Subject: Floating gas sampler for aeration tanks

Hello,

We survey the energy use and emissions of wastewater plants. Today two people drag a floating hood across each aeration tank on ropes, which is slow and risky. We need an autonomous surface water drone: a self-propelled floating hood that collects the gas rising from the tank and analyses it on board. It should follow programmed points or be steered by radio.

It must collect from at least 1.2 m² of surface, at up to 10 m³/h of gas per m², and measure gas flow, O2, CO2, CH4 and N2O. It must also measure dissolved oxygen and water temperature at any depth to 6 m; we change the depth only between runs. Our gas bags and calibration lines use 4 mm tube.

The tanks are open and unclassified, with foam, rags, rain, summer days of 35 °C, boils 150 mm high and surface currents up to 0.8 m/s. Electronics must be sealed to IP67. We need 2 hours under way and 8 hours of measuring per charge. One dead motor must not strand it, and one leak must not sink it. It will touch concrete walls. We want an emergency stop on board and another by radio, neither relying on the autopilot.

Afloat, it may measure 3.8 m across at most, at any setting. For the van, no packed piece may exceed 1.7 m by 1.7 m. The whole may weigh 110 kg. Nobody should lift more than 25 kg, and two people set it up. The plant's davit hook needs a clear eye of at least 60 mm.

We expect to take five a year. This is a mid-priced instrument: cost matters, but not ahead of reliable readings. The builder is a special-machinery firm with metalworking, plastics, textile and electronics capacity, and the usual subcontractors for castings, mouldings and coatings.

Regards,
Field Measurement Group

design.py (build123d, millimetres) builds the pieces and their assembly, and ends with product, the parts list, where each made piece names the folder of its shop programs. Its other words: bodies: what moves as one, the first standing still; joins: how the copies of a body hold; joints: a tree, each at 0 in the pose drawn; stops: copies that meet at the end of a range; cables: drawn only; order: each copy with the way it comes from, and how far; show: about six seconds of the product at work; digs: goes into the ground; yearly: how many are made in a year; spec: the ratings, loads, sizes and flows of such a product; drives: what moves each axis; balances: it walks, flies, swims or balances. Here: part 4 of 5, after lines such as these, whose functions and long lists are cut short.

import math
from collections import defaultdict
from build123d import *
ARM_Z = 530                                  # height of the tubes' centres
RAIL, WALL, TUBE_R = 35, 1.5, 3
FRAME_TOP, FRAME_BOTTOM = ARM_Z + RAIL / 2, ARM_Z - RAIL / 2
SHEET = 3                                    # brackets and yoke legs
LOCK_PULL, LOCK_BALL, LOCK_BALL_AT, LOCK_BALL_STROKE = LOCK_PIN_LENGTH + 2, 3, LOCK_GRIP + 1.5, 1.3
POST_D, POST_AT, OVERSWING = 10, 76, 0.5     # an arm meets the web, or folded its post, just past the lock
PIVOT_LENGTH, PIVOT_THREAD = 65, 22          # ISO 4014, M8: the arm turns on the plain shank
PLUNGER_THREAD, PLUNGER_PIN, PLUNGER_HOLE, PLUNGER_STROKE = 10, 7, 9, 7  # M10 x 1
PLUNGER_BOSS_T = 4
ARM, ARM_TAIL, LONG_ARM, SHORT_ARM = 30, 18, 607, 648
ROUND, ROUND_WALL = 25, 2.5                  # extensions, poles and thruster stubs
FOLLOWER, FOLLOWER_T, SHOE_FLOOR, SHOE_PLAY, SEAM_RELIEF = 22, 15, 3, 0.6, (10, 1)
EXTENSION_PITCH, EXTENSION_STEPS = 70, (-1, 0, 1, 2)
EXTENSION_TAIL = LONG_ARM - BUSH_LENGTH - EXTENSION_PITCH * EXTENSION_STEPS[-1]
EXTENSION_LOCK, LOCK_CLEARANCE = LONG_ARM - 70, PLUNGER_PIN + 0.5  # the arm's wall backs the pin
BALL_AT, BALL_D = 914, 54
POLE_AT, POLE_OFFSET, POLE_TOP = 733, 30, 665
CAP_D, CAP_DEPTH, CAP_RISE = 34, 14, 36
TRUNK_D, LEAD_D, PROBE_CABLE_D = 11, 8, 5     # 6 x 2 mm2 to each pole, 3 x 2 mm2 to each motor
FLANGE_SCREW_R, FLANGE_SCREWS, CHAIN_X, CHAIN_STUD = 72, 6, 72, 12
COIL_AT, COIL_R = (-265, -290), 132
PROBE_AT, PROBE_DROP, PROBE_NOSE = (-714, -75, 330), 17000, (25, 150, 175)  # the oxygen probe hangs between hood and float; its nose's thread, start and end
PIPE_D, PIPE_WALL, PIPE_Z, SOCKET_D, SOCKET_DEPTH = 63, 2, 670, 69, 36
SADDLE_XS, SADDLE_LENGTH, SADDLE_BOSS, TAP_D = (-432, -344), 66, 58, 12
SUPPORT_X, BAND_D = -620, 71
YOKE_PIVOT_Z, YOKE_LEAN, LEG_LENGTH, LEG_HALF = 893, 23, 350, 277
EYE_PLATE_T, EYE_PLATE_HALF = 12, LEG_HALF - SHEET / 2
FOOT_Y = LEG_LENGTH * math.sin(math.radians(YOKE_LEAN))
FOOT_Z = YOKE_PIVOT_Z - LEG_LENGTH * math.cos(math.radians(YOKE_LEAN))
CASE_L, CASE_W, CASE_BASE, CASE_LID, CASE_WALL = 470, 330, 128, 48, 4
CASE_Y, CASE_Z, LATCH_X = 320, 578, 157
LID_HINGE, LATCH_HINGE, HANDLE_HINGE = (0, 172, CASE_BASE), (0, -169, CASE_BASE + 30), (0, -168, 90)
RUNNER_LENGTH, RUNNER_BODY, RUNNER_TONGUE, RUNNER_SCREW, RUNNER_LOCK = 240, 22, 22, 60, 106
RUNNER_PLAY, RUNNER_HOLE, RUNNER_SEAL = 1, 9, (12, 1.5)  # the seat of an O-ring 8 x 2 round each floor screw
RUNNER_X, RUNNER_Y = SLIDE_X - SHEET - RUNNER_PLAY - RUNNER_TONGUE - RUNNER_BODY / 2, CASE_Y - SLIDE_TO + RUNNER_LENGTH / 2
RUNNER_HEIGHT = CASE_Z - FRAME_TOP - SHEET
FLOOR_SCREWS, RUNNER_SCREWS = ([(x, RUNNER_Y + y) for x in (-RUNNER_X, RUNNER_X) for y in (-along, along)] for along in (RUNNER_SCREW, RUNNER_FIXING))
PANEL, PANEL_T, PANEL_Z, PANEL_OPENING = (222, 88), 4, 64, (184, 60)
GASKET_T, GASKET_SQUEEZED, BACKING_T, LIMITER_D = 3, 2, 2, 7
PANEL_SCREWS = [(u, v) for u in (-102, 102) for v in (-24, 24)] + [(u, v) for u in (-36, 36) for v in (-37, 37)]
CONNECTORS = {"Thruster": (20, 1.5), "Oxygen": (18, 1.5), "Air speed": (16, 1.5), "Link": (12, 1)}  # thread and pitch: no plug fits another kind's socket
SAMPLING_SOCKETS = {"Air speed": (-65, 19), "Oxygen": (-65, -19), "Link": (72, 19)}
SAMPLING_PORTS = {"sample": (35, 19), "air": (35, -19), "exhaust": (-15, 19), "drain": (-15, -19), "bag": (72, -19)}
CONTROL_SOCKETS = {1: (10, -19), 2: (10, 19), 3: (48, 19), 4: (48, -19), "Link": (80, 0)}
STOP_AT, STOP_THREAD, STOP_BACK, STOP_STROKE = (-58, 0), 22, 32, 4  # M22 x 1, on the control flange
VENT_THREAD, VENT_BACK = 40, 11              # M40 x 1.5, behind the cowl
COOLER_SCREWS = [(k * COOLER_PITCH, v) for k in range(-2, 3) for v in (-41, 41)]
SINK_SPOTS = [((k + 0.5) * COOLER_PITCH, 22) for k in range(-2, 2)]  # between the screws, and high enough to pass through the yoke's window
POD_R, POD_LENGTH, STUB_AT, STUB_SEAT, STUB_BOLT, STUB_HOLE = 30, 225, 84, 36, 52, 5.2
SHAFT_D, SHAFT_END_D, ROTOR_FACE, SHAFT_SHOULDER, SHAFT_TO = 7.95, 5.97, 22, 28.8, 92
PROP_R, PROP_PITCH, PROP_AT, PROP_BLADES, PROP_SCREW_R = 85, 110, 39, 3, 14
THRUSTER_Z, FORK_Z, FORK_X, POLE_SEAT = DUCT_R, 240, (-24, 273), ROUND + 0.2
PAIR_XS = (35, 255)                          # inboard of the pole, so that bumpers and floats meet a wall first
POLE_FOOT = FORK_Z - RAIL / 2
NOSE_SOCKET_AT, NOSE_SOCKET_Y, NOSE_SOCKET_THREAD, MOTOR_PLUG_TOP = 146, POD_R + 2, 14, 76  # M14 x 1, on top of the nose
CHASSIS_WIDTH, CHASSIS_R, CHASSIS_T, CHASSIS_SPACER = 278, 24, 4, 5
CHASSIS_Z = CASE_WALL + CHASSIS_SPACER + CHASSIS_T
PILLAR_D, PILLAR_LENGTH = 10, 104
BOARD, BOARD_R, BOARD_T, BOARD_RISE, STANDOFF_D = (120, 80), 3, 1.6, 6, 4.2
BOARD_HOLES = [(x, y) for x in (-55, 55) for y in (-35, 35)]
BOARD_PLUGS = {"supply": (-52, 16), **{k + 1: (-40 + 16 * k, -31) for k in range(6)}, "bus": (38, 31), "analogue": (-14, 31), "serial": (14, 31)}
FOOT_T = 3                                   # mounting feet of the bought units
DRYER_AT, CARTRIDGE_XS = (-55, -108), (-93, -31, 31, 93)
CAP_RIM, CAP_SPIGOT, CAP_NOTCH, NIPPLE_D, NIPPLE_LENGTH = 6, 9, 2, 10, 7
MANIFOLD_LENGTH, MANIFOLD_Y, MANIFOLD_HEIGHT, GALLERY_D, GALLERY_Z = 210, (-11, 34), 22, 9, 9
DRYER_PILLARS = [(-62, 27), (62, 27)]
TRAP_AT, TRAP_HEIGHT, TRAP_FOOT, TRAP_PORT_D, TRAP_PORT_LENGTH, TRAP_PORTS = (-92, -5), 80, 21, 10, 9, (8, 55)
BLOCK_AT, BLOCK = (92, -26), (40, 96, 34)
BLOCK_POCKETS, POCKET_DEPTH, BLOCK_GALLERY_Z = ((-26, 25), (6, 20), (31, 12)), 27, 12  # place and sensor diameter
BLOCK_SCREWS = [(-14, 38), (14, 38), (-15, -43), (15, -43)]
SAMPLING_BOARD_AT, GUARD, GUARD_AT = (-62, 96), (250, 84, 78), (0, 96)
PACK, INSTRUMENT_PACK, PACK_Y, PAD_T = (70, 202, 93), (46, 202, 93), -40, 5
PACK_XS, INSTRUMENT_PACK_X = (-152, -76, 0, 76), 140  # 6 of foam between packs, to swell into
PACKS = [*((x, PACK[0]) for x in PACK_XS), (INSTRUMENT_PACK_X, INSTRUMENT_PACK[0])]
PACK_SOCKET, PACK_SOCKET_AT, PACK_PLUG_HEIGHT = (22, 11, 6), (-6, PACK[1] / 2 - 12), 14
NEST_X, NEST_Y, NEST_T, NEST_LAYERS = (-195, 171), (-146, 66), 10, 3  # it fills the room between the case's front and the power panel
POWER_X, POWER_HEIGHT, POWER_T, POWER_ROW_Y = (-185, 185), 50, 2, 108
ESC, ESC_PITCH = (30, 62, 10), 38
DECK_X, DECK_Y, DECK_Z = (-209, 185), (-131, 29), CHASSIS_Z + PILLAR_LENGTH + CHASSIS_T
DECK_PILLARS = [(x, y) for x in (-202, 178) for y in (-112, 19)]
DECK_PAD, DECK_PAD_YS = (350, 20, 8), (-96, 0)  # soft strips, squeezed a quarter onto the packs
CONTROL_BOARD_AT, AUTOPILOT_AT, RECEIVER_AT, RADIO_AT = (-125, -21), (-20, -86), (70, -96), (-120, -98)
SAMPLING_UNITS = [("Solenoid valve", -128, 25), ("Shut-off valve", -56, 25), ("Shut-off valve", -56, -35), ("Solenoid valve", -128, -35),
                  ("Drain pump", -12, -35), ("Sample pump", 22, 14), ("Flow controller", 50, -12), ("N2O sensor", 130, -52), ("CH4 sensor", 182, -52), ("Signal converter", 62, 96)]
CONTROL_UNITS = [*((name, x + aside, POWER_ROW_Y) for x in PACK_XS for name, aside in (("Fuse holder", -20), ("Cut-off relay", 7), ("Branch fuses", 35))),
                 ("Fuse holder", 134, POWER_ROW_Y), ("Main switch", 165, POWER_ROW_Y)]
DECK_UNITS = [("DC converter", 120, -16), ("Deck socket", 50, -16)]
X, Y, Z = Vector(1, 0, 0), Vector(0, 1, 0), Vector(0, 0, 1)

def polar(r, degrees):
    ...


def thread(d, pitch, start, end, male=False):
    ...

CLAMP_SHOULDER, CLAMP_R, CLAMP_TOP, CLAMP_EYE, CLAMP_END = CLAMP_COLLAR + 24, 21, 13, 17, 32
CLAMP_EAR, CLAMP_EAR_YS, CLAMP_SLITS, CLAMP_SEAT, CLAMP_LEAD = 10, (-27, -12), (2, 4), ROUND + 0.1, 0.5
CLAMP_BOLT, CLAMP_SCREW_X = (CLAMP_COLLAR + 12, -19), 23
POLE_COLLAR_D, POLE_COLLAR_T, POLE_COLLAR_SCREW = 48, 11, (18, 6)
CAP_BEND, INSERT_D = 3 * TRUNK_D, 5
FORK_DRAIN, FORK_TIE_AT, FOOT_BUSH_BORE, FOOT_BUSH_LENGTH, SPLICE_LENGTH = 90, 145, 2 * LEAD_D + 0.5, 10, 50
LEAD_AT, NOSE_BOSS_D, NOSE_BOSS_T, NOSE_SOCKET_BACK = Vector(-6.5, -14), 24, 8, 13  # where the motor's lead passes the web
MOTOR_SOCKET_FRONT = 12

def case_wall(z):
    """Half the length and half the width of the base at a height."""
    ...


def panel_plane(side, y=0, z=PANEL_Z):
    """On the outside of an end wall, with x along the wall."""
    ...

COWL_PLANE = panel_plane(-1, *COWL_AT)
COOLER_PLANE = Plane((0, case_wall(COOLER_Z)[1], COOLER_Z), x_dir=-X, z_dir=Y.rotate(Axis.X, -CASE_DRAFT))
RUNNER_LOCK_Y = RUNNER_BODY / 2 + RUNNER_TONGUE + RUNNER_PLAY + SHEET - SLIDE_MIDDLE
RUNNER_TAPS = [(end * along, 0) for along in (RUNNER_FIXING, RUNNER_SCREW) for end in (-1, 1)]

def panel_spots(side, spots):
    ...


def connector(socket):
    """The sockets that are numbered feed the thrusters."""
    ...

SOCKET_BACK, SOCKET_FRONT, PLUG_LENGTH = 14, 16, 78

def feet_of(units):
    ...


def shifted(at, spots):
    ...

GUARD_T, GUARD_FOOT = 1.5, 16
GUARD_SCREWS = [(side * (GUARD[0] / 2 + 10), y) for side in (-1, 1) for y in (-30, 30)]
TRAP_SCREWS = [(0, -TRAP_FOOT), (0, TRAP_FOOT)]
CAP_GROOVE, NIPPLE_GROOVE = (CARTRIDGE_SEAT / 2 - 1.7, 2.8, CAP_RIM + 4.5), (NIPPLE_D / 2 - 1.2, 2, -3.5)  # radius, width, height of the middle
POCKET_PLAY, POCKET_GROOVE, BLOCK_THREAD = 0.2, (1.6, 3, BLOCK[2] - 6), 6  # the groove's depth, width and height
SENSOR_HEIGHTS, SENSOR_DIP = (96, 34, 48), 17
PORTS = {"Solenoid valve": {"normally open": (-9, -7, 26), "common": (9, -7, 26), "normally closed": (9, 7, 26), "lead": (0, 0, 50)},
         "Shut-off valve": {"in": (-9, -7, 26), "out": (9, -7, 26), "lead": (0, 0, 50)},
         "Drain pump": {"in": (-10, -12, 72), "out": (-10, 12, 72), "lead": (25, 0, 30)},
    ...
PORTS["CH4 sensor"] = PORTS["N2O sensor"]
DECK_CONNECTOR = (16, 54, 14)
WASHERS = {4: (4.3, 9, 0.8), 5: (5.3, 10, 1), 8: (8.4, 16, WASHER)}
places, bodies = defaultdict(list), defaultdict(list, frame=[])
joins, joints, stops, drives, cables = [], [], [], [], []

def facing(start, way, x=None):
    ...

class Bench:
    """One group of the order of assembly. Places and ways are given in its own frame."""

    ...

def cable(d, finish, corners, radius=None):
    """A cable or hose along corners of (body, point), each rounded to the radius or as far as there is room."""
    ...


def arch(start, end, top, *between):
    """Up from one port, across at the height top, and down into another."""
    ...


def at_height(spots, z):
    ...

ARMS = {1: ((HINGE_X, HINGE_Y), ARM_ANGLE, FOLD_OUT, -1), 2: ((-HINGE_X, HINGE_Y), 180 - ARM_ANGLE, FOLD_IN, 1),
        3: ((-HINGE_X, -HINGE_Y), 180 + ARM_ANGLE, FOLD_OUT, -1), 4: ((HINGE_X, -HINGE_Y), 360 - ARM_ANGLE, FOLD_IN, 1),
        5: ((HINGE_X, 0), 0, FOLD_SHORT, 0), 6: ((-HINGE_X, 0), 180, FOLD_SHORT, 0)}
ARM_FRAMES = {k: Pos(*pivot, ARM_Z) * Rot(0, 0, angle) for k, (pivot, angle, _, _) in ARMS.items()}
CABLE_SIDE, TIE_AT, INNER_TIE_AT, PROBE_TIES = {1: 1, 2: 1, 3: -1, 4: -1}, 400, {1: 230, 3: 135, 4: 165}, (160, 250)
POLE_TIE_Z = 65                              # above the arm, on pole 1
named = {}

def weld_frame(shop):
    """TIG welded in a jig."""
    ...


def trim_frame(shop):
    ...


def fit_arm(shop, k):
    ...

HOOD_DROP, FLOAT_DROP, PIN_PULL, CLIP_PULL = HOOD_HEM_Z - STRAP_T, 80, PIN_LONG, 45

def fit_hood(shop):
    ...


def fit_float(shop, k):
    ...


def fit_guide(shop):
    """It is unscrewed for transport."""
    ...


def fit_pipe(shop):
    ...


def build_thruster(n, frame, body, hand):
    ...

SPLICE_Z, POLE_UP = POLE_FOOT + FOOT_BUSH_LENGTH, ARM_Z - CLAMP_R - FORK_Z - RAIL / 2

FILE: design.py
def fit_pole(shop, k):
    side, name, pole = ARMS[k][3], f"extension {k}", f"pole {k}"
    out = Bench(name, ARM_FRAMES[k], name)
    along = lambda x: facing((x, 0, 0), X, side * Z)
    tube = out.put("Extension", along(EXTENSION_TAIL))
    tail = EXTENSION_TAIL - FOLLOWER_T
    follower = out.put("Follower", along(tail), -X, to=tube, by="weld")
    out.put("Follower shoe", along(tail), -X, to=follower, by="glue")
    out.put("Guide bush", along(LONG_ARM), X, 450, f"arm {k}", named["tube", k], "glue")  # elastic adhesive, 0.2 thick
    shop.take(out, out.way(X), 300)
    free = shop.plunger(f"extension lock {k}", out.point((EXTENSION_LOCK, side * (ARM / 2 + PLUNGER_BOSS_T), 0)), out.way(side * Y), f"arm {k}")
    out.joint(name, "slide", f"arm {k}", (LONG_ARM, 0, 0), X, [EXTENSION_PITCH * EXTENSION_STEPS[0], EXTENSION_PITCH * EXTENSION_STEPS[-1]], after=free)

    # The pole is built and wired on the bench, and goes on and off the extension with its clamp.
    foot = out.point((POLE_AT, side * POLE_OFFSET, -ARM_Z))
    fork, inboard = Bench(pole, Pos(foot), pole), -1 if foot.X > 0 else 1
    upright = Rot(0, 0, 90 - 90 * inboard)
    bar = fork.put("Fork bar", Pos(0, 0, FORK_Z) * upright)
    shaft = fork.put("Pole", Pos(0, 0, POLE_FOOT), to=bar, by="weld")
    for x in PAIR_XS:
        fork.put("Thruster stub", Pos(inboard * x, 0, THRUSTER_Z + STUB_SEAT), -Z, to=bar, by="weld")
    fork.put("Cable splice", Pos(0, 0, SPLICE_Z), -Z, 70)
    bush = fork.put("Foot bush", Pos(0, 0, POLE_FOOT), -Z, 20, to=shaft, by="press")
    joins.append([f"Cable splice-{k}", bush, "rests"])
    for x, way in zip(FORK_X, (-inboard * X, inboard * X)):
        fork.put("Rail plug", facing((inboard * x, 0, FORK_Z), way, Y), way, 30, to=bar, by="press")
    low, ahead, beside = POLE_FOOT - 3 * LEAD_D - 2, NOSE_SOCKET_AT - STUB_AT, (RAIL + LEAD_D + 1) / 2
    ways = [[(-4.2, 0, SPLICE_Z), (-4.2, 0, low), (PAIR_XS[0], ahead, low)],
            [(4.2, 0, SPLICE_Z), (4.2, 0, low), (50, 36, low), (FORK_TIE_AT - 25, beside, FORK_Z), (FORK_TIE_AT + 25, beside, FORK_Z), (PAIR_XS[1], ahead, FORK_Z - 20)]]
    for n, hand, x, way in zip((2 * k - 1, 2 * k), (-inboard, inboard), PAIR_XS, ways):
        unit = build_thruster(n, fork.frame * facing((inboard * x, -STUB_AT, THRUSTER_Z), Y, -X), pole, hand)
        fork.take(unit, -Z, 100)
        fork.screw("ISO4762 M5x45", [(inboard * x, 18, THRUSTER_Z + STUB_BOLT)], Y, 70)
        fork.screw("Motor plug", [(inboard * x, ahead, THRUSTER_Z + NOSE_SOCKET_Y + MOTOR_SOCKET_FRONT)], Z, 20)
        cable(LEAD_D, "black rubber", fork.on(*((inboard * u, y, z) for u, y, z in [*way, (x, ahead, THRUSTER_Z + MOTOR_PLUG_TOP)])), 3 * LEAD_D + 0.5)
    fork.put("Fork tie", Pos(inboard * FORK_TIE_AT, 0, FORK_Z), to=bar, by="tie", in_place="tied")
    arm = fork.frame.inverse() * ARM_FRAMES[k]
    clamp = fork.put("Pole clamp", arm * Pos(POLE_AT, 0, 0) * Rot(90 - 90 * side, 0, 0), Z, 170, name, tube, "clamp")
    fork.screw("ISO4762 M8x30, nylon patch", [(arm * Pos(POLE_AT + CLAMP_SCREW_X, side * (POLE_OFFSET + CLAMP_EYE), 0)).position], out.way(side * Y), body=name)
    seat = Pos(0, 0, ARM_Z + CLAMP_TOP) * Rot(0, 0, ARMS[k][1])
    collar = fork.put("Pole collar", seat, Z, 150, to=shaft, by="clamp")
    fork.screw("ISO4762 M4x16", [(seat * Pos(*POLE_COLLAR_SCREW, POLE_COLLAR_T / 2)).position], out.way(Y))
    cap = Bench(f"pole cap {k}", fork.frame * Pos(0, 0, POLE_TOP) * Rot(0, 0, ARMS[k][1] + 180), pole)
    shell = cap.put("Pole cap", Location())
    cap.put("INSERT M4x4", facing((0.3 - CAP_D / 2, 0, -CAP_DEPTH / 2), -X), -X, 10, to=shell, by="press")
    fork.take(cap, Z, 40)                    # the cable is drawn up through pole and cap; then its plug, which has screw terminals, goes on
    fork.screw("ISO4026 M4x4, thread lock", [out.way(X) * (ROUND / 2 + 4) + Z * (POLE_TOP - CAP_DEPTH / 2)], out.way(X), 20)
    shop.take(fork, out.way(X), 300)
    ear = Vector(POLE_AT + CLAMP_BOLT[0], side * CLAMP_BOLT[1])
    shop.screw("ISO4762 M8x30", [out.point(ear + Z * CLAMP_EAR)], body=name)
    shop.put("ISO7040 M8", out.frame * facing(ear - Z * CLAMP_EAR, -Z, X), -Z, 30, name)  # the collar's flank keeps it from turning
    shop.put("Bumper", out.frame * along(BALL_AT), out.way(X), 60, name, tube, "press")
    # The collar is set at the working depth; reset, it lets the pole go lower still
    fork.joint(pole, "turn-slide", name, (0, 0, ARM_Z), Z, {"slide": [0, POLE_UP], "turn": [-90, 90]}, holds_by=[clamp, shaft])
    stops.extend({"joint": f"{pole}.slide", "at": at, "between": [other, clamp]} for at, other in ((0, collar), (POLE_UP, bar)))


def fit_yoke(shop):
    yoke = Bench("yoke", Pos(0, 0, YOKE_PIVOT_Z))
    yoke.put("Eye plate", Pos(0, EYE_PLATE_T / 2, 0) * Rot(90, 0, 0))
    for turn, way in ((0, -Y), (180, Y)):
        yoke.put("Yoke leg", Rot(0, 0, turn) * Pos(SHEET / 2, 0, 0) * Rot(-YOKE_LEAN, 0, 0), way, 100)
    for side in (-1, 1):
        yoke.screw("ISO4762 M8x25, thread lock", [(side * (EYE_PLATE_HALF + 2 * SHEET), 0, 0)], side * X)
    shop.take(yoke, Z, 250)
    for side in (-1, 1):
        shop.put("Yoke spacer", facing((side * EYE_PLATE_HALF, -side * FOOT_Y, FOOT_Z), side * X), -side * Y, 50)
        shop.screw("Yoke knob", [(side * (EYE_PLATE_HALF + SHEET * (1 + (y * side < 0))), y, FOOT_Z) for y in (-FOOT_Y, FOOT_Y)], side * X, 30)


def mount_units(bench, units, z, screw="ISO4762 M4x8, nylon patch"):
    """Screws bought units down, and returns the ports of each."""
    ports = []
    for name, x, y in units:
        bench.put(name, Pos(x, y, z), Z, 170)
        ports.append({port: Vector(x, y, z) + Vector(spot) for port, spot in PORTS[name].items()})
    bench.screw(screw, at_height(feet_of(units), z + FOOT_T), Z, 170)
    return ports


def lower_chassis(case, inside, plate):
    """Its spacers are bonded on, over a pin in each hole."""
    for spot in FLOOR_SCREWS:
        inside.put("Chassis spacer", Pos(*spot, CASE_WALL), -Z, 20, to=plate, by="glue")
    case.take(inside, Z, 180)
    case.screw("ISO7380 M5x25, nylon patch", at_height(FLOOR_SCREWS, CHASSIS_Z), Z, 170)


def mount_board(bench, plate, at, z):
    spots = shifted(at, BOARD_HOLES)
    for spot in spots:
        bench.put("STANDOFF M3x10", Pos(*spot, z - CHASSIS_T), -Z, 20, to=plate, by="press")
    bench.put("IO board", Pos(*at, z + BOARD_RISE))
    bench.screw("ISO4762 M3x8, nylon patch", at_height(spots, z + BOARD_RISE + BOARD_T))
    return {plug: Vector(at[0] + x, at[1] + y, z + BOARD_RISE + BOARD_T) for plug, (x, y) in BOARD_PLUGS.items()}


def build_cartridge(bench, n, at):
    unit = Bench(f"cartridge {n}", bench.frame * Pos(at), bench.body)
    caps = []
    for end, place in (("foot", Location()), ("head", Pos(0, 0, PILLAR_LENGTH) * Rot(180, 0, 0))):
        cap = Bench(f"cartridge {n} {end}", unit.frame * place, bench.body)
        cap.put("Cartridge cap", Location())
        cap.put("ORING 52x2", Pos(0, 0, CAP_GROOVE[2]), Z, 20)
        cap.put("ORING 7.5x1.5", Pos(0, 0, NIPPLE_GROOVE[2]), -Z, 20)
        caps.append(cap)
    unit.take(caps[0])
    unit.put("Cartridge tube", Pos(0, 0, CAP_RIM))
    unit.put("Desiccant", Pos(0, 0, CAP_RIM + CAP_SPIGOT), Z, 100)
    unit.take(caps[1], Z, 40)
    bench.take(unit, Z, 130)

def build_sampler(case, back):
    """The gas line: inlet valve, trap, dryers, sensors, flow controller, pump and outlet valve."""
    inside, z = Bench("sampler", case.frame, case.body), CHASSIS_Z
    plate = inside.put("Sampling chassis", Pos(0, 0, z - CHASSIS_T))
    board = mount_board(inside, plate, SAMPLING_BOARD_AT, z)
    inlet, shut_off, drain, outlet, drain_pump, pump, flow, n2o, ch4, converter = mount_units(inside, SAMPLING_UNITS, z)
    inside.put("Board guard", Pos(*GUARD_AT, z), Z, 100)
    inside.screw("ISO4762 M4x8, nylon patch", at_height(shifted(GUARD_AT, GUARD_SCREWS), z + GUARD_T), Z, 100)

    trap = Bench("condensate trap", case.frame * Pos(*TRAP_AT, z + SHEET), case.body)
    tube = trap.put("Trap pipe", Location())
    trap.put("Trap foot", Pos(0, 0, -SHEET), -Z, to=tube, by="weld")
    cap = trap.put("Trap cap", Pos(0, 0, TRAP_HEIGHT), to=tube, by="weld")
    starts = [(Vector(ROUND / 2 - 2, 0, TRAP_PORTS[0]), X, tube), (Vector(2 - ROUND / 2, 0, TRAP_PORTS[1]), -X, tube), (Z * TRAP_HEIGHT, Z, cap)]
    for start, way, other in starts:
        trap.put("Trap port", facing(start, way), way, to=other, by="weld")
    for start, way, _ in starts:
        trap.screw("Block fitting", [start + way * TRAP_PORT_LENGTH], way)
    trap_drain, trap_in, trap_out = (Vector(*TRAP_AT, z + SHEET) + start + way * (TRAP_PORT_LENGTH + 15) for start, way, _ in starts)
    inside.take(trap, Z, 120)
    inside.screw("ISO4762 M4x8, nylon patch", at_height(shifted(TRAP_AT, TRAP_SCREWS), z + SHEET), Z, 120)

    cell, top = Bench("sensor cell", case.frame * Pos(*BLOCK_AT, z), case.body), BLOCK[2]
    body = cell.put("Sensor block", Location())
    for end in (-1, 1):
        cell.screw("Block fitting", [(0, end * BLOCK[1] / 2, BLOCK_GALLERY_Z)], end * Y)
    seals = [cell.put(f"ORING {d}x2", Pos(0, y, POCKET_GROOVE[2]), to=body, by="press") for y, d in BLOCK_POCKETS]  # they lie in their grooves
    inside.take(cell, Z, 120)
    inside.screw("ISO4762 M4x40", at_height(shifted(BLOCK_AT, BLOCK_SCREWS), z + top), Z, 120)
    sensors = []
    for name, seal, (y, _), high in zip(("CO2 probe", "O2 sensor", "Humidity sensor"), seals, BLOCK_POCKETS, SENSOR_HEIGHTS):
        inside.put(name, Pos(BLOCK_AT[0], BLOCK_AT[1] + y, z + top), Z, 100, to=seal, by="press")
        sensors.append(Vector(BLOCK_AT[0], BLOCK_AT[1] + y, z + top + high - SENSOR_DIP))
    cell_in, cell_out = (Vector(BLOCK_AT[0], BLOCK_AT[1] + end * (BLOCK[1] / 2 + 15), z + BLOCK_GALLERY_Z) for end in (-1, 1))

    stack, ends = 2 * MANIFOLD_HEIGHT + PILLAR_LENGTH, []
    bars = []
    for name, place, hand in (("wet", Pos(*DRYER_AT, z), 1), ("dry", Pos(*DRYER_AT, z + stack) * Rot(0, 180, 0), -1)):
        bar = Bench(f"{name} manifold", case.frame * place, case.body)
        bar.put("Dryer manifold", Location())
        bar.screw("Manifold fitting", [(hand * MANIFOLD_LENGTH / 2, 0, GALLERY_Z)], hand * X)
        bar.screw("Manifold plug", [(-hand * MANIFOLD_LENGTH / 2, 0, GALLERY_Z)], -hand * X)
        bars.append(bar)
        ends.append((place * Pos(hand * (MANIFOLD_LENGTH / 2 + 15), 0, GALLERY_Z)).position)
    inside.take(bars[0], Z, 120)
    pillars = shifted(DRYER_AT, DRYER_PILLARS)
    inside.screw("Pillar", at_height(pillars, z + MANIFOLD_HEIGHT), Z, 120)
    inside.screw("ISO4762 M4x35", at_height(pillars, z - CHASSIS_T), -Z)
    for n, x in enumerate(CARTRIDGE_XS, 1):
        build_cartridge(inside, n, (DRYER_AT[0] + x, DRYER_AT[1], z + MANIFOLD_HEIGHT))
    inside.take(bars[1], Z, 40)
    inside.screw("ISO4762 M4x30", at_height(pillars, z + stack))
    lower_chassis(case, inside, plate)

    # At rest the inlet valve passes the hood's gas and the outlet valve vents; switched, they take air and fill the bag.
    up = lambda p, height: Vector(p.X, p.Y, height)
    for run in ([back["sample"], back["sample"] + X * 30, up(inlet["normally open"], back["sample"].Z), inlet["normally open"]],
                [back["air"], back["air"] + X * 30, *arch(back["air"] + X * 30, inlet["normally closed"], 75, (-150, 48))[1:]],
                [*arch(inlet["common"], trap_in - X * 28, 100), trap_in],
                arch(trap_out, shut_off["in"], 136),
                [*arch(shut_off["out"], ends[0] + X * 15, 110, (76, -66)), ends[0]],
                [ends[1], ends[1] + X * 27, up(ends[1] + X * 27, cell_in.Z), cell_in],
                [cell_out, *arch(cell_out + Y * 14, n2o["out"], 75)],
                arch(n2o["in"], ch4["in"], 72), arch(ch4["out"], flow["in"], 105, (120, -76), (60, -76)), arch(flow["out"], pump["in"], 104),
                arch(pump["out"], outlet["common"], 100, (-92, -32)), [*arch(outlet["normally open"], back["exhaust"] + X * 30, back["exhaust"].Z)[:-1], back["exhaust"]],
                [*arch(outlet["normally closed"], back["bag"] + X * 40, 112), back["bag"]],
                [trap_drain, *arch(trap_drain + X * 20, drain["in"], 70)], arch(drain["out"], drain_pump["in"] , 102),
                [*arch(drain_pump["out"], back["drain"] + X * 22, 118, (-92, -26)), back["drain"]]):
        cable(4, "white plastic", case.on(*run), 12.2)
    for k, unit in zip(range(1, 7), (inlet, outlet, shut_off, drain, drain_pump, pump)):
        for colour, aside in (("red", -X), ("black", X)):
            cable(1.8, colour + " plastic", case.on(*arch(board[k] + aside, unit["lead"] + aside, 84 + aside.X)))
    under_guard = lambda port: [Vector(port.X, 44, 70), up(port, 70), port]
    for start in (*sensors, flow["lead"], n2o["lead"], ch4["lead"]):
        cable(3, "grey plastic", case.on(*arch(start, Vector(converter["sensors"].X, 44, 0), max(start.Z + 12, 105))[:-1], *under_guard(converter["sensors"])))
    for socket, port in (("Air speed", board["analogue"]), ("Air speed", converter["probes"]), ("Oxygen", converter["probes"])):
        cable(3, "grey plastic", case.on(back[socket], *arch(back[socket] + X * 22, Vector(port.X, 44, 0), 135, (-180, 44))[:-1], *under_guard(port)))
    for port in (board["supply"], board["bus"], converter["supply"]):
        cable(4, "black plastic", case.on(back["Link"], back["Link"] + X * 35, (-150, 42, 80), (-100, 42, 78), up(port, 78), port))
    cable(3, "grey plastic", case.on(*arch(board["serial"], converter["bus"], 60)))


def fit_stop_button(case):
    """Returns its two terminals."""
    place = Location(panel_plane(1)) * Pos(*STOP_AT, GASKET_SQUEEZED + PANEL_T)
    outward = panel_plane(1).z_dir
    case.step([case.copy("Stop switch", place), case.copy("Stop button", place, "stop button")], outward, 50)
    case.joint("stop button", "slide", case.body, place.position, -outward, [0, STOP_STROKE])
    return [(place * Pos(u, 0, -STOP_BACK)).position for u in (-4, 4)]


def seal_in(case, plane, screws, gasket, cover, frame):
    """Closes an opening in the wall with a cover: a piece, or a group."""
    wall, outward = Location(plane), plane.z_dir
    on_wall = lambda z: [(wall * Pos(u, v, z)).position for u, v in screws]
    case.put(gasket, wall, outward)
    case.screw("Limiter", on_wall(-CASE_WALL), outward)
    case.take(cover, outward, 60) if isinstance(cover, Bench) else case.put(cover, wall * Pos(0, 0, GASKET_SQUEEZED), outward)
    case.put(frame, wall * Pos(0, 0, -CASE_WALL - BACKING_T), -outward, 40)
    case.screw("ISO4762 M4x12, thread lock", on_wall(-CASE_WALL - BACKING_T), -outward, 30)  # it also seals the threads


def fit_cooler(case):
    """Heat sinks outside and speed controllers inside are bonded to the plate with heat-conducting epoxy. Returns the ports of each controller."""
    wall = Location(COOLER_PLANE) * Pos(0, 0, GASKET_SQUEEZED)
    cooler, ports = Bench("cooler", case.frame * wall, case.body), []
    plate = cooler.put("Cooling plate", Location())
    for spot in SINK_SPOTS:
        cooler.put("Heat sink", Pos(*spot, PANEL_T), to=plate, by="glue")
    for k in range(2 * len(PACK_XS)):
        place = Rot(0, 180, 0) * Pos((k + 0.5 - len(PACK_XS)) * ESC_PITCH, 0, 0)
        cooler.put("Speed controller", place, -Z, to=plate, by="glue")
        ports.append({port: (wall * place * Pos(spot)).position for port, spot in PORTS["Speed controller"].items()})
    seal_in(case, COOLER_PLANE, COOLER_SCREWS, "Cooler gasket", cooler, "Cooler frame")
    return ports


def build_controls(case, back):
    """Each drive pack feeds one pair of thrusters through its fuse, its cut-off relay and two branch fuses."""
    controllers = fit_cooler(case)
    case.put("Vent cowl", Location(COWL_PLANE), COWL_PLANE.z_dir)
    case.put("Vent nut", Location(COWL_PLANE) * Pos(0, 0, -CASE_WALL) * Rot(0, 180, 0), -COWL_PLANE.z_dir, 20)
    inside, z = Bench("battery tray", case.frame, case.body), CHASSIS_Z
    plate = inside.put("Control chassis", Pos(0, 0, z - CHASSIS_T))
    inside.put("Power panel", Pos(0, 0, z))
    *row, instrument_fuse, switch = mount_units(inside, CONTROL_UNITS, z + POWER_T, "ISO4762 M4x10, nylon patch")
    inside.screw("Pillar", at_height(DECK_PILLARS, z), Z, 120)
    inside.screw("ISO4762 M4x12, thread lock", at_height(DECK_PILLARS, z - CHASSIS_T), -Z)
    foam = inside.put("Battery pad", Pos(0, 0, z), Z, 130, to=plate, by="glue")
    for k in range(NEST_LAYERS):
        foam = inside.put("Battery nest", Pos(0, 0, z + PAD_T + k * NEST_T), Z, 130, to=foam, by="glue")
    lower_chassis(case, inside, plate)
    stop_in, stop_out = fit_stop_button(case)
    poles = []
    for x, _ in PACKS:
        battery = case.put("Drive battery" if x in PACK_XS else "Instrument battery", Pos(x, PACK_Y, z + PAD_T), Z, 150)
        seat = Vector(x + PACK_SOCKET_AT[0], PACK_Y + PACK_SOCKET_AT[1], z + PAD_T + PACK[2] + PACK_SOCKET[2])
        case.put("Pack plug", Pos(seat), Z, 20, to=battery, by="press")
        poles.append([seat + Z * PACK_PLUG_HEIGHT + X * dx for dx in (-5, 5)])

    # With its plug pulled and four thumb screws out, the deck lifts off and the packs lift out.
    deck = Bench("deck", case.frame, case.body)
    plate = deck.put("Deck", Pos(0, 0, DECK_Z - CHASSIS_T))
    board = mount_board(deck, plate, CONTROL_BOARD_AT, DECK_Z)
    converter, socket = mount_units(deck, DECK_UNITS, DECK_Z)
    stick = lambda piece, at: (deck.put(piece, Pos(*at, DECK_Z), to=plate, by="glue"), Vector(*at, DECK_Z))[1]  # on adhesive pads
    autopilot, receiver, radio = stick("Autopilot", AUTOPILOT_AT) + Z * 16, stick("Satellite receiver", RECEIVER_AT) + Z * 17, stick("Radio", RADIO_AT) + Z * 12
    for y in DECK_PAD_YS:
        deck.put("Deck pad", Pos(sum(NEST_X) / 2, y, DECK_Z - CHASSIS_T - DECK_PAD[2]), -Z, to=plate, by="glue")
    case.take(deck, Z, 80)
    case.screw("Thumb screw", at_height(DECK_PILLARS, DECK_Z))
    seat = Vector(*DECK_UNITS[1][1:], DECK_Z + DECK_CONNECTOR[2])
    case.put("Deck plug", Pos(seat), Z, 20, to="Deck socket-1", by="press")
    plug = lambda y: seat + Vector(0, y, 10)

    wire = lambda d, colour, *run: cable(d, colour + " plastic", case.on(*run), 3.1 * d)
    for k, (x, (plus, minus)) in enumerate(zip(PACK_XS, poles), 1):
        fuse, relay, branch = row[3 * k - 3:3 * k]
        wire(5, "red", *arch(plus, fuse["in"], 150))
        wire(5, "red", *arch(fuse["out"], relay["in"], 78))
        wire(5, "red", *arch(relay["out"], branch["in"], 86))
        wire(2.5, "red", stop_out, *arch(stop_out - X * 8, relay["coil"], 160))
        wire(2.5, "blue", *arch(relay["coil"], plug(-20), 162))
        wire(2.5, "blue", *arch(socket["left"], board[k], 150))
        wire(2, "yellow", *arch(relay["out"], plug(-14), 164))  # its 1 A inline fuse is not drawn
        for n, esc in enumerate(controllers[2 * k - 2:2 * k], 1):
            ahead, aside = {port: at - Y * 20 for port, at in esc.items()}, Y * (7 * n - 10.5)
            wire(4, "red", branch[n], Vector(branch[n].X, branch[n].Y, esc["plus"].Z), esc["plus"])
            wire(4, "black", *arch(minus, ahead["minus"], 146), esc["minus"])
            wire(2.5, "white", *arch(plug(-8), ahead["signal"], 158), esc["signal"])
            wire(6, "black", esc["motor"], *arch(ahead["motor"] + aside - Y * 5, back[k] - X * 21 + aside, 124 + 6 * k, (back[k].X - 21, ahead["motor"].Y + aside.Y - 5)), back[k] + aside)
    plus, minus = poles[-1]
    wire(3, "red", *arch(plus, instrument_fuse["in"], 150))
    wire(3, "red", *arch(instrument_fuse["out"], switch["in"], 62))
    wire(3, "red", *arch(switch["out"], plug(0), 160))
    wire(3, "black", *arch(minus, plug(0), 158))
    wire(2.5, "red", *arch(plug(8), stop_in - X * 8, 160), stop_in)
    wire(4, "black", *arch(plug(20), back["Link"] - X * 21, 160), back["Link"])
    for d, colour, start, end in ((3, "red", socket["right"], converter["in"]), (3, "red", converter["out"], socket["right"]), (4, "black", converter["out"], board["supply"]), (3, "black", converter["out"], autopilot + Y * 30),
                                  (2, "yellow", converter["in"], autopilot + Y * 20), (2.5, "white", autopilot - Y * 30, socket["left"]), (2.5, "yellow", socket["left"], board["analogue"]),
                                  (3, "black", socket["left"], board["bus"]), *((2.5, "grey", autopilot, end) for end in (board["serial"], receiver, radio))):
        wire(d, colour, *arch(start, end, 156))


def fit_case(shop, name, turn, side, sockets, ports, build_inside):
    """Returns the outer ends of its plugs and fittings."""
    case = Bench(name, Rot(0, 0, turn) * Pos(0, -CASE_Y, CASE_Z), name)
    word = name.split()[0].capitalize()
    base, _ = case.step([case.copy(f"{word} case", Location()), case.copy("Case handle", Pos(HANDLE_HINGE))], Z, 0)
    case.screw("Purge valve", [(0, -case_wall(60)[1] - 4, 84)], -Y)
    case.put("Handle grip", Pos(HANDLE_HINGE), -Y, 40)
    wall = Location(panel_plane(side))
    outward = (wall * Pos(Z)).position - wall.position
    on_wall = lambda spots, z: [(wall * Pos(u, v, z)).position for u, v in spots]
    seal_in(case, panel_plane(side), PANEL_SCREWS, "Flange gasket", f"{word} flange", "Backing frame")
    face, spots = GASKET_SQUEEZED + PANEL_T, panel_spots(side, sockets | ports)
    for key, spot in zip(sockets, spots):
        case.screw(f"{connector(key)} socket", on_wall([spot], face), outward)
    if ports:
        case.screw("Bulkhead fitting", on_wall(panel_spots(side, ports), face), outward)
    for hand in (-1, 1):
        runner = Bench(f"{name} runner {(hand + 3) // 2}", case.frame * Pos(hand * RUNNER_X, RUNNER_Y, -RUNNER_HEIGHT) * Rot(0, 0, -90 * hand), name)
        runner.put("Case runner", Location())
        runner.screw("ORING 8x2", at_height(RUNNER_TAPS, RUNNER_HEIGHT - RUNNER_SEAL[1] / 2))
        case.take(runner, -Z, 60)
    case.screw("ISO7089 M5", at_height(RUNNER_SCREWS, CASE_WALL), Z, 150)
    case.screw("ISO7380 M5x16, nylon patch", at_height(RUNNER_SCREWS, CASE_WALL + WASHERS[5][2]), Z, 150)
    build_inside(case, dict(zip(sockets | ports, on_wall(spots, face - SOCKET_BACK))))

    lid = Bench(f"{word.lower()} lid", case.frame, f"{word.lower()} lid")
    lid.put("Case lid", Location())
    lid.put("Lid seal", Pos(0, 0, CASE_BASE - 0.4), -Z)
    case.take(lid, Z, 80)
    latches = {}
    for hand, letter in ((-1, "a"), (1, "b")):
        latch = f"{word.lower()} latch {letter}"
        hook = case.put("Case latch", Pos(hand * LATCH_X, *LATCH_HINGE[1:]), -Y, 40, latch)
        case.joint(latch, "hinge", lid.body, (hand * LATCH_X, *LATCH_HINGE[1:]), -X, [0, 90], holds_by=[hook, base])
        latches[latch] = 60
        for z, body in ((-5, name), (5, lid.body)):
            case.put("Padlock guard", Pos(hand * 194, -CASE_W / 2 - 8, CASE_BASE + z), -Y, 20, body)
    case.joint(lid.body, "hinge", name, LID_HINGE, -X, [0, 108], after=latches, holds_by="hand")
    shop.take(case, case.way(-Y), 330)
    free = {}
    for hand, letter in ((-1, "a"), (1, "b")):
        free |= shop.plunger(f"{word.lower()} lock {letter}", case.point((hand * (RUNNER_X + RUNNER_LOCK_Y), RUNNER_Y - RUNNER_LOCK, FRAME_TOP - CASE_Z)), -Z, "frame")
    case.joint(name, "slide", "frame", (0, 0, 0), -Y, [0, RUNNER_LENGTH + 5], comes_out=True, after=free)
    named[f"{name} out"] = free | {name: RUNNER_LENGTH + 5}
    way = case.way(outward)
    for key, spot in zip(sockets, spots):
        mouth = case.point(*on_wall([spot], face + SOCKET_FRONT))
        plug, = shop.screw(f"{connector(key)} plug", [mouth], way, 40, name)
        if key == "Oxygen":
            shop.put("Plug lock", facing(mouth + way * 3, way), way, 90, name, plug, "press")
    reach = [face + (SOCKET_FRONT + PLUG_LENGTH if key in sockets else 15) for key in sockets | ports]
    return {key: [(name, case.point(on_wall([spot], z + more)[0])) for more in (0, 45)] for key, spot, z in zip(sockets | ports, spots, reach)}


def lay_cables(shop, sampling, control):
    """The ties reopen: they are slackened to reset an extension, a pole or the probe, and closed again."""
    frame = lambda *points: shop.on(*points)
    spare = lambda x, y, z, a, b: frame((x + a, y, z), (x + a, y + b, z + 2), (x, y + b, z + 8), (x, y, z + 12))  # a turn on the hood gives the 260 that extension and pole need
    ways = {1: frame((-385, 310, 485), (-240, 385, 480)) + spare(-100, 400, 482, 130, -130) + frame((60, 425, 497), (230, 470, 500)),
            2: frame((-440, 310, 580), (-440, 330, 466), (-570, 330, 458), (-570, 200, 460), (-470, 200, 466), (-470, 400, 490), (-440, 470, 520)),
            3: frame((-420, 272, 590), (-420, 206, 497), (-420, 60, 478), (-550, 60, 466), (-550, 170, 466), (-420, 170, 484), (-420, 30, 497), (-420, -330, 497)),
            4: frame((-385, 272, 497), (-290, 130, 484)) + spare(-290, 130, 482, 130, 130) + frame((-120, 100, 499), (-100, -200, 495), (-80, -410, 485), (60, -425, 480), (230, -470, 500))}
    for k, way in ways.items():
        arm, beside, pole = Bench("", ARM_FRAMES[k], f"arm {k}"), CABLE_SIDE[k] * (ARM + TRUNK_D + 1) / 2, ARMS[k][3] * POLE_OFFSET
        crest = POLE_TOP - ARM_Z + CAP_BEND - 1
        run = control[k] + way + arm.on(({1: 170, 2: 260}.get(k) or INNER_TIE_AT[k] - 28, beside, 0), (TIE_AT + 25, beside, 0), (EXTENSION_LOCK - 20, beside * 1.1, 48))
        rise = [(POLE_AT - 48, pole, crest)]
        if k == 1:                           # this cable is tied to its pole, and loops out from there
            tied, low, high = POLE_AT - (ROUND + TRUNK_D + 1) / 2, POLE_TIE_Z - CAP_BEND - 3, crest - 2 * CAP_BEND
            rise = [(tied - 90, pole, low), (tied, pole, low), (tied, pole, high), (tied - 2 * CAP_BEND, pole, high), (tied - 2 * CAP_BEND, pole, crest)]
        cable(TRUNK_D, "grey rubber", run + arm.on(*rise, (POLE_AT, pole, crest), (POLE_AT, pole, SPLICE_Z + SPLICE_LENGTH / 2 - ARM_Z), body=f"pole {k}"), CAP_BEND if k == 1 else 60)
    shop.put("Pole tie", ARM_FRAMES[1] * Pos(POLE_AT, ARMS[1][3] * POLE_OFFSET, POLE_TIE_Z), body="pole 1", to="Pole-1", by="tie", in_place="tied")
    ties = [*(("Cable tie", k, TIE_AT) for k in CABLE_SIDE), *(("Cable tie", k, x) for k, x in INNER_TIE_AT.items()), *(("Probe tie", 6, x) for x in PROBE_TIES)]
    for piece, k, x in ties:
        shop.put(piece, ARM_FRAMES[k] * Pos(x, 0, 0) * Rot(0, 0, 90 - 90 * CABLE_SIDE.get(k, 1)), body=f"arm {k}", to=named["tube", k], by="tie", in_place="tied")
    cable(7, "black rubber", control["Link"] + frame((-368, 100, 588), (-368, -100, 588)) + sampling["Link"][::-1], 40)
    cable(4, "black rubber", shop.on((SADDLE_XS[0], -112, PIPE_Z), (SADDLE_XS[0], -160, PIPE_Z)) + frame((-450, -220, 585), (-385, -330, 560)) + sampling["Air speed"][::-1], 40)
    cable(4, "white plastic", shop.on((SADDLE_XS[1], -SADDLE_BOSS - 15, PIPE_Z), (SADDLE_XS[1], -120, PIPE_Z)) + frame((-340, -215, 700), (-310, -285, 690)) + sampling["sample"][::-1], 20)
    coil = lambda angle: Bench("", named["coil"], "hood").on(polar(COIL_R - 4, angle) + Z * 18, polar(COIL_R + 30, angle) + Z * 30)
    cable(PROBE_CABLE_D, "black rubber", sampling["Oxygen"] + frame((-450, -385, 580), (-470, -330, 500)) + coil(-45)[::-1], 50)
    hang, beside = Vector(*PROBE_AT[:2], ARM_Z - ARM / 2), -(ARM + PROBE_CABLE_D + 1) / 2
    cable(PROBE_CABLE_D, "black rubber", coil(-85) + shop.on((-430, beside, ARM_Z), (-560, beside, ARM_Z), (SUPPORT_X, -32, ARM_Z + 12), hang + Z * 68, hang, body="arm 6"), 25)
    cable(PROBE_CABLE_D, "black rubber", shop.on(hang, body="arm 6") + shop.on(PROBE_AT, body="oxygen probe"))
    probe = Bench("oxygen probe", Pos(PROBE_AT), "oxygen probe")
    probe.put("Oxygen probe", Location())
    probe.put("Probe sinker", Pos(0, 0, -PROBE_NOSE[1]), -Z, 40)
    shop.take(probe, -Z, 400)
    shop.joint("oxygen probe", "cord", "arm 6", hang, -Z, [0, PROBE_DROP], holds_by=named["cable clamp"])  # its depth is set by hand, before the launch


def assemble():
    shop = Bench("drone")
    weld_frame(shop)
    trim_frame(shop)
    for k in ARMS:
        fit_arm(shop, k)
    fit_hood(shop)
    for k in ARMS:
        fit_float(shop, k)
    fit_guide(shop)
    fit_pipe(shop)
    for k in range(1, 5):
        fit_pole(shop, k)
    fit_yoke(shop)
    sampling = fit_case(shop, "sampling case", 0, -1, SAMPLING_SOCKETS, SAMPLING_PORTS, build_sampler)
    control = fit_case(shop, "control case", 180, 1, CONTROL_SOCKETS, {}, build_controls)
    lay_cables(shop, sampling, control)
    hood_off = {**named["hood free"], "hood": -HOOD_DROP}
    stripped = dict(hood_off)
    for k in ARMS:
        stripped |= {**named["float free", k], f"float {k}": -FLOAT_DROP}
        seat, way, catch = named["lock", k]
        first = (hood_off if way.Z < 0 else {}) | {f"lock ball {k}": LOCK_BALL_STROKE}
        shop.joint(f"arm lock {k}", "slide", "frame", seat, way, [0, LOCK_PULL], comes_out=True, after=first, holds_by=catch)
    unlocked = lambda k: {f"lock ball {k}": LOCK_BALL_STROKE, f"arm lock {k}": LOCK_PULL}
    ahead = {1: (5, 4, 3), 2: (1, 5, 4), 3: (6, 2, 1), 4: (3, 6, 2), 5: (4, 3), 6: (2, 1)}
    for k, (pivot, _, fold, _) in ARMS.items():
        after = stripped | unlocked(k) | (named["control case out"] if k in (1, 3, 6) else {})
        for other in ahead[k]:
            after |= unlocked(other) | {f"arm {other}": ARMS[other][2] if other == ahead[k][0] and other > 4 else 60}
        shop.joint(f"arm {k}", "hinge", "frame", (*pivot, ARM_Z), -Z, [-OVERSWING, fold], after=after)
        stops.extend({"joint": f"arm {k}", "at": at, "between": [named["tube", k], stop]} for at, stop in zip((-OVERSWING, fold), named["stops", k]))
    return shop.steps


order = assemble()

STEEL, LIGHT, ALLOY = "stainless steel 304", "aluminium 5052-H32", "aluminium 6061-T6"


def made(name, material, finish, **words):
    return {name: {"folder": name.lower().replace(" ", "_"), "material": material, "finish": finish, **words}}


def bought(name, what, finish, material, grams, *threads, **words):
    return {name: {"bought": what, "finish": finish, "material": material, "grams": grams, **({"threads": list(threads)} if threads else {}), **words}}


def stud(d, pitch, length):
    return thread(d, pitch, (0, 0, 0), (0, 0, -length), True)


def coupling(kind, what, grams):
    """A panel socket and the plug that screws into it."""
    d, pitch = CONNECTORS[kind]
    return (bought(f"{kind} socket", f"keyed panel socket M{d}, {what}, IP68", "black plastic", "PA6-GF30 V0", grams, stud(d, pitch, SOCKET_BACK), thread(d, pitch, (0, 0, SOCKET_FRONT), (0, 0, 4)))
            | bought(f"{kind} plug", f"keyed cable plug M{d} with screw terminals, {what}, IP68", "black plastic", "PA6-GF30 V0", 2 * grams, stud(d, pitch, 10)))


CASE, MOTOR = "protector case 470 x 357 x 176, IP67", "flooded brushless outrunner motor 4224, 11.1 V 180 W, 150 rpm/V, sensorless"
PLUNGER, SADDLE, YELLOW = "mini index plunger with spring and rest position, M10 x 1 with nylon patch, pin 7, A2", "saddle clamp for pipe 63, with gasket", "#e0a010 plastic"
LOCK_PIN = "ball lock pin 8, grip 45, with push button, hardened stainless"
MOTOR_SOCKET = "keyed underwater socket M14 with nut, 3 poles, 30 A, IP68"
STOP, VENT = "emergency stop button 40, latching, M22, one normally closed contact 24 V 3 A, IP67", "hooded membrane vent M40 x 1.5 for battery boxes, with burst relief, gasket and nut, IP67"
VALVE_THREAD = thread(12, 1.5, (0, -case_wall(60)[1] - 4, 84), (0, -case_wall(60)[1] + 4, 84))
pieces = {}
for name in ("Long rail", "Cross rail", "Corner plate", "Inward plate", "Middle plate", "Hinge web", "Stop post", "Yoke lug", "Centre plate", "Case slide", "Slide stop", "Chain lock", "Long arm", "Short arm", "Hinge sleeve", "Lock sleeve", "Plunger boss",
             "Hood rod", "Cheek spacer", "Float cheek", "Float tube", "Float pin", "Extension", "Follower", "Pole", "Fork bar", "Thruster stub", "Hood ring", "Hood upright", "Omega support", "Pipe support",
             "Probe hanger", "Cable guide", "Flange ring", "Yoke spacer", "Trap pipe", "Trap foot", "Trap cap", "Trap port"):
    pieces |= made(name, STEEL, "stainless steel")
for name in ("Yoke leg", "Sampling flange", "Control flange", "Sampling chassis", "Control chassis", "Backing frame", "Cooling plate", "Cooler frame", "Power panel", "Deck", "Board guard"):
    pieces |= made(name, LIGHT, "aluminium")
for name in ("Eye plate", "Pillar", "Dryer manifold", "Sensor block"):
    pieces |= made(name, ALLOY, "aluminium")
for name in ("Guide bush", "Follower shoe", "Rod tip", "Cable jaw", "Pole cap", "Stator base", "Nose cone", "Right propeller", "Left propeller"):
    pieces |= made(name, "PA12", "black plastic")
for name in ("Case runner", "Cartridge cap"):
    pieces |= made(name, "acetal (POM)", "black plastic")
for name in ("Hood flange", "Pipe collar"):
    pieces |= made(name, "PVC", "grey plastic")
for name in ("Collection pipe", "Riser"):
    pieces |= made(name, "PVC", "#e2502a plastic")
for name in ("Float skin", "Float end", "Inner tape", "Outer tape", "Hood roof", "Hood skirt", "Skirt tape"):  # the fabric is coated: rubber on the floats, PVC on the hood
    pieces |= made(name, "fabric", "#d5dae2 rubber")
for name in ("Flange gasket", "Cooler gasket", "Battery pad", "Battery nest", "Deck pad"):
    pieces |= made(name, "foam", "black foam")

for more in (
        made("Duct", "PA12", "light grey plastic"),
        made("Pole clamp", ALLOY, "black paint"),
        made("Motor shaft", "stainless steel 316", "stainless steel"),
        made("Cartridge tube", "acrylic", "clear"),
        made("IO board", "FR4", "green plastic"),
        bought("Rail plug", "ribbed plug for square tube 35 x 1.5", "black plastic", "LDPE", 6),
        bought("Arm plug", "ribbed plug for square tube 30 x 1.5", "grey plastic", "LDPE", 5),
        bought("Plunger body", PLUNGER, "stainless steel", "stainless steel 303", 8, stud(PLUNGER_THREAD, 1, SHEET)),
        bought("Plunger pin", PLUNGER, "black plastic", "stainless steel 303", 10),
        bought("Pivot bolt", "hexagon bolt ISO 4014 M8 x 65, A4", "stainless steel", "stainless steel 316", 30, thread(8, 1.25, (0, 0, PIVOT_THREAD - PIVOT_LENGTH), (0, 0, -PIVOT_LENGTH), True)),
        bought("Lock pin", LOCK_PIN, "stainless steel", "stainless steel 420", 38),
        bought("Lock ball", LOCK_PIN, "stainless steel", "stainless steel 420", 0.2),
        bought("Bumper", "ball end cap 54 for tube 25", "black rubber", "rubber EPDM", 90),
        bought("Pole collar", "split clamp collar 25 x 48 x 11", "black paint", ALLOY, 38, thread(4, 0.7, (POLE_COLLAR_SCREW[0], -0.8, POLE_COLLAR_T / 2), (POLE_COLLAR_SCREW[0], -14, POLE_COLLAR_T / 2))),
        bought("Foot bush", "ribbed cable bush for tube 25 x 2.5", "black plastic", "LDPE", 2),
        *(bought(name, "releasable cable tie 4.8, UV resistant", "black plastic", "PA6", 1, flexible=True) for name in ("Cable tie", "Probe tie", "Fork tie", "Pole tie")),
        bought("Hem strap", "polyester webbing 25", "#30343a fabric", "fabric", 5),
        *(bought(name, "seam tape 25 for tarpaulin, from the roll", "#d5dae2 rubber", "fabric", 32, flexible=True) for name in ("Skirt band", "Roof band")),
        bought("Coil strap", "hook-and-loop strap 25", "black fabric", "fabric", 3),
        bought("End patch", "cloth-reinforced end cap with D-ring, for boat tube 240", "#d5dae2 rubber", "rubber CR", 80),
        bought("Float eyelet", "eyelet patch 80 for inflatable boats", "#c4cad6 rubber", "rubber CR", 35),
        *(bought(name, "R-clip 2 x 50, for pin 8, stainless spring steel", "stainless steel", "stainless spring steel 301", 1.4, flexible=True) for name in ("Pin clip", "Clip leg")),
        bought("Float valve", "inflatable boat valve with cap, 0.24 bar", "grey plastic", "PVC", 35),
        bought("Hood chain", "short link chain 3 on an eye bolt M6, A4", "stainless steel", "stainless steel 316", 31, stud(6, 1, CHAIN_STUD)),
        bought("Lock knob", "star knob 25, M6 x 10", "black plastic", "PA6-GF30", 8, stud(6, 1, 10)),
        bought("Jaw knob", "star knob 25, M6 x 16", "black plastic", "PA6-GF30", 9, stud(6, 1, 16)),
        bought("Yoke knob", "star knob 36, M8 x 14 with nylon patch", "black plastic", "PA6-GF30", 22, stud(8, 1.25, 14)),
        bought("Cable coil", "probe cable, 20 m, coiled", "black rubber", "TPU", 600),
        bought("Oxygen probe", "optical dissolved oxygen and temperature probe, 12 V, IP68", "black plastic", "acetal (POM)", 250, thread(PROBE_NOSE[0], 1.5, (0, 0, -PROBE_NOSE[1]), (0, 0, -PROBE_NOSE[2]), True)),
        bought("Probe sinker", "weighted probe guard M25 x 1.5", "stainless steel", "stainless steel 316", 720, thread(PROBE_NOSE[0], 1.5, (0, 0, 0), (0, 0, PROBE_NOSE[1] - PROBE_NOSE[2] - 3))),
        bought("Guide ring", "welded round ring 50 x 5, polished, A4", "stainless steel", "stainless steel 316", 27),
        bought("Pipe tee", "drain tee DN 63", "#e2502a plastic", "PVC", 150),
        bought("Pipe elbow", "drain bend DN 63, 90 deg", "#e2502a plastic", "PVC", 90),
        bought("Pipe band", "rubber sleeve for pipe 63", "black rubber", "rubber EPDM", 12),
        bought("Saddle branch", SADDLE, "black plastic", "PP", 85, thread(16, 1.5, (0, -SADDLE_BOSS, 0), (0, 14 - SADDLE_BOSS, 0))),
        bought("Saddle back", SADDLE, "black plastic", "PP", 70),
        bought("Probe gland", "probe gland M16 x 1.5 for 8", "stainless steel", "stainless steel 316", 35, stud(16, 1.5, 8)),
        bought("Gland seal", "probe gland M16 x 1.5 for 8", "black rubber", "rubber NBR", 1),
        bought("Air speed probe", "hot film air speed probe, 12 V, 0 to 2 m/s", "stainless steel", "stainless steel 316", 60),
        bought("Sample tap", "push-in fitting M16 x 1.5 for tube 4", "stainless steel", "stainless steel 316", 25, stud(16, 1.5, 8)),
        bought("Motor stator", MOTOR, "dark green paint", "electrical steel M270-35A", 230),
        bought("Motor rotor", MOTOR, "black paint", "stainless steel 430", 210, *(thread(4, 0.7, (x, 0, ROTOR_FACE), (x, 0, ROTOR_FACE + 6)) for x in (-PROP_SCREW_R, PROP_SCREW_R))),
        bought("Shaft bearing", "flanged polymer plain bearing 8 x 10 x 10, for use under water", "#c8b070 plastic", "PPS-GF40", 1),
        bought("Shaft collar", "shaft collar DIN 705 A8, A4", "stainless steel", "stainless steel 316", 9, thread(4, 0.7, (0, 8, 4), (0, 4, 4))),
        bought("Motor socket", MOTOR_SOCKET, "black plastic", "PA6-GF30 V0", 7, stud(NOSE_SOCKET_THREAD, 1, NOSE_SOCKET_BACK), thread(NOSE_SOCKET_THREAD, 1, (0, 0, MOTOR_SOCKET_FRONT), (0, 0, 3))),
        bought("Socket nut", MOTOR_SOCKET, "black plastic", "PA6-GF30 V0", 1, thread(NOSE_SOCKET_THREAD, 1, (0, 0, 0), (0, 0, 3))),
        bought("Motor plug", "keyed underwater plug M14, 3 poles, 30 A, IP68", "black plastic", "PA6-GF30 V0", 12, stud(NOSE_SOCKET_THREAD, 1, 8)),
        bought("Cable splice", "resin cable joint, 6 cores, 30 A, IP68", "black plastic", "PVC", 30),
        bought("Sampling case", CASE, YELLOW, "PP", 1500, VALVE_THREAD),
        bought("Control case", CASE, YELLOW, "PP", 1500, VALVE_THREAD),
        bought("Case lid", CASE, YELLOW, "PP", 1050),
        bought("Lid seal", CASE, "black rubber", "rubber EPDM", 20),
        bought("Case latch", CASE, YELLOW, "ABS", 22),
        bought("Case handle", CASE, YELLOW, "PP", 85),
        bought("Handle grip", CASE, "black rubber", "TPE", 25),
        bought("Purge valve", CASE, "black plastic", "ABS", 8, thread(12, 1.5, (0, 0, 0), (0, 0, -8), True)),
        bought("Padlock guard", CASE, "stainless steel", STEEL, 2),
        coupling("Thruster", "6 poles, 30 A, with four key positions", 22),  # each pole's plug and socket have a position of their own
        coupling("Oxygen", "8 poles, 2 A", 18),
        coupling("Air speed", "5 poles, 2 A", 15),
        coupling("Link", "4 poles, 4 A", 10),
        bought("Stop switch", STOP, "yellow plastic", "PA6-GF30 V0", 25, stud(STOP_THREAD, 1, 12)),
        bought("Stop button", STOP, "red plastic", "PA6-GF30 V0", 12),
        bought("Heat sink", "finned heat sink 75 x 50 x 50, black anodised, 3.3 K/W", "black paint", "aluminium 6063-T6", 124),
        bought("Vent cowl", VENT, "light grey plastic", "ASA", 45, stud(VENT_THREAD, 1.5, VENT_BACK)),
        bought("Vent nut", VENT, "grey plastic", "PA6", 7, thread(VENT_THREAD, 1.5, (0, 0, 0), (0, 0, 6))),
        bought("Limiter", "spacer 7 x 4.3 x 6", "aluminium", ALLOY, 0.4),
        bought("Thumb screw", "knurled thumb screw DIN 464 M4 x 12, A2", "stainless steel", STEEL, 9, stud(4, 0.7, 12)),
        bought("Plug lock", "grip ring for cable plug", "#f05a1e plastic", "PA6", 7),
        bought("Bulkhead fitting", "push-in bulkhead union M10 x 1 for tube 4", "stainless steel", "stainless steel 316", 14, stud(10, 1, SOCKET_BACK)),
        bought("Manifold fitting", "push-in fitting M10 x 1 for tube 4", "stainless steel", "stainless steel 316", 10, stud(10, 1, 7)),
        bought("Block fitting", "push-in fitting M5 for tube 4", "stainless steel", "stainless steel 316", 5, stud(5, 0.8, 4)),
        bought("Manifold plug", "screw plug M10 x 1 with seal", "stainless steel", "stainless steel 316", 8, stud(10, 1, 7)),
        bought("Chassis spacer", "spacer 16 x 5.3 x 5", "white plastic", "PA6", 1),
        bought("Desiccant", "silica gel in a filter sock, 170 cm3", "#e09a30 plastic", "silica gel", 125),
        bought("Solenoid valve", "universal 3/2 solenoid valve 12 V 2.5 W", "#b87333 paint", "PPS-GF40", 70),
        bought("Shut-off valve", "2/2 solenoid valve, normally closed, 12 V 2.5 W", "#b87333 paint", "PPS-GF40", 65),
        bought("Drain pump", "peristaltic pump 12 V 3 W, suppressed", "black plastic", "PA6-GF30", 110),
        bought("Sample pump", "diaphragm gas pump, brushless, 12 V 3 W, 1.5 l/min", "black plastic", "PPS-GF40", 90),
        bought("Flow controller", "mass flow controller 12 V 3 W, 0 to 2 l/min, RS-485", "light grey paint", ALLOY, 350),
        bought("N2O sensor", "infrared N2O sensor, 0 to 2000 ppm, 12 V 1 W", "aluminium", ALLOY, 150),
        bought("CH4 sensor", "infrared CH4 sensor, 0 to 2000 ppm, 12 V 1 W", "aluminium", ALLOY, 150),
        bought("CO2 probe", "infrared CO2 probe 25 x 96, 0 to 20 %, M12 plug, 12 V 0.5 W", "white plastic", "PBT-GF30", 45),
        bought("O2 sensor", "fluorescence O2 sensor, 0 to 25 %, 5 V", "blue plastic", "PPS-GF40", 12),
        bought("Humidity sensor", "humidity, temperature and pressure probe 12, 5 V", "grey plastic", "PC", 10),
        bought("Signal converter", "signal converter, 8 sensor channels to serial, 12 V 1 W", "grey plastic", "PC-ABS V0", 120),
        bought("Drive battery", "lithium polymer battery 11.1 V 44 Ah with protection board, thermistor and balance socket", "#30c040 plastic", "PVC", 2900),
        bought("Instrument battery", "lithium polymer battery 14.8 V 20 Ah with protection board, thermistor and balance socket", "#2040c0 plastic", "PVC", 1770),
        bought("Pack plug", "anti-spark plug XT90, 90 A", "yellow plastic", "PA6 V0", 8),
        bought("Deck socket", "keyed socket with feet, 30 poles, 7 A", "black plastic", "PA6-GF30 V0", 20),
        bought("Deck plug", "keyed plug, 30 poles, 7 A", "grey plastic", "PA6-GF30 V0", 18),
        bought("Branch fuses", "twin holder with two blade fuses, 32 V 30 A", "black plastic", "PA6-GF30 V0", 22),
        bought("Fuse holder", "bolt-in fuse in a holder, 32 V, 60 A for a drive pack, 7.5 A for the instruments", "black plastic", "PA6-GF30 V0", 35),
        bought("Cut-off relay", "relay 12 V coil 1.8 W, contact 70 A", "black plastic", "PBT-GF30 V0", 45),
        bought("Main switch", "rotary main switch 32 V 25 A", "red plastic", "PA6-GF30 V0", 60),
        bought("DC converter", "DC converter, 9 to 18 V in, 12 V 5 A out", "aluminium", ALLOY, 110),
        bought("Speed controller", "reversing brushless speed controller 7 to 26 V 35 A", "blue paint", ALLOY, 45),
        bought("Autopilot", "autopilot with inertial sensors, compass and battery monitor, 12 V 2.5 W", "black plastic", "ABS", 45),
        bought("Satellite receiver", "RTK satellite receiver 61, 5 V 33 mA", "black plastic", "ABS", 43),
        bought("Radio", "remote control and telemetry radio 868 MHz, 5 V 1 W", "black plastic", "ABS", 35)):
    pieces |= more
STANDARD = [name for name in places if name not in pieces]
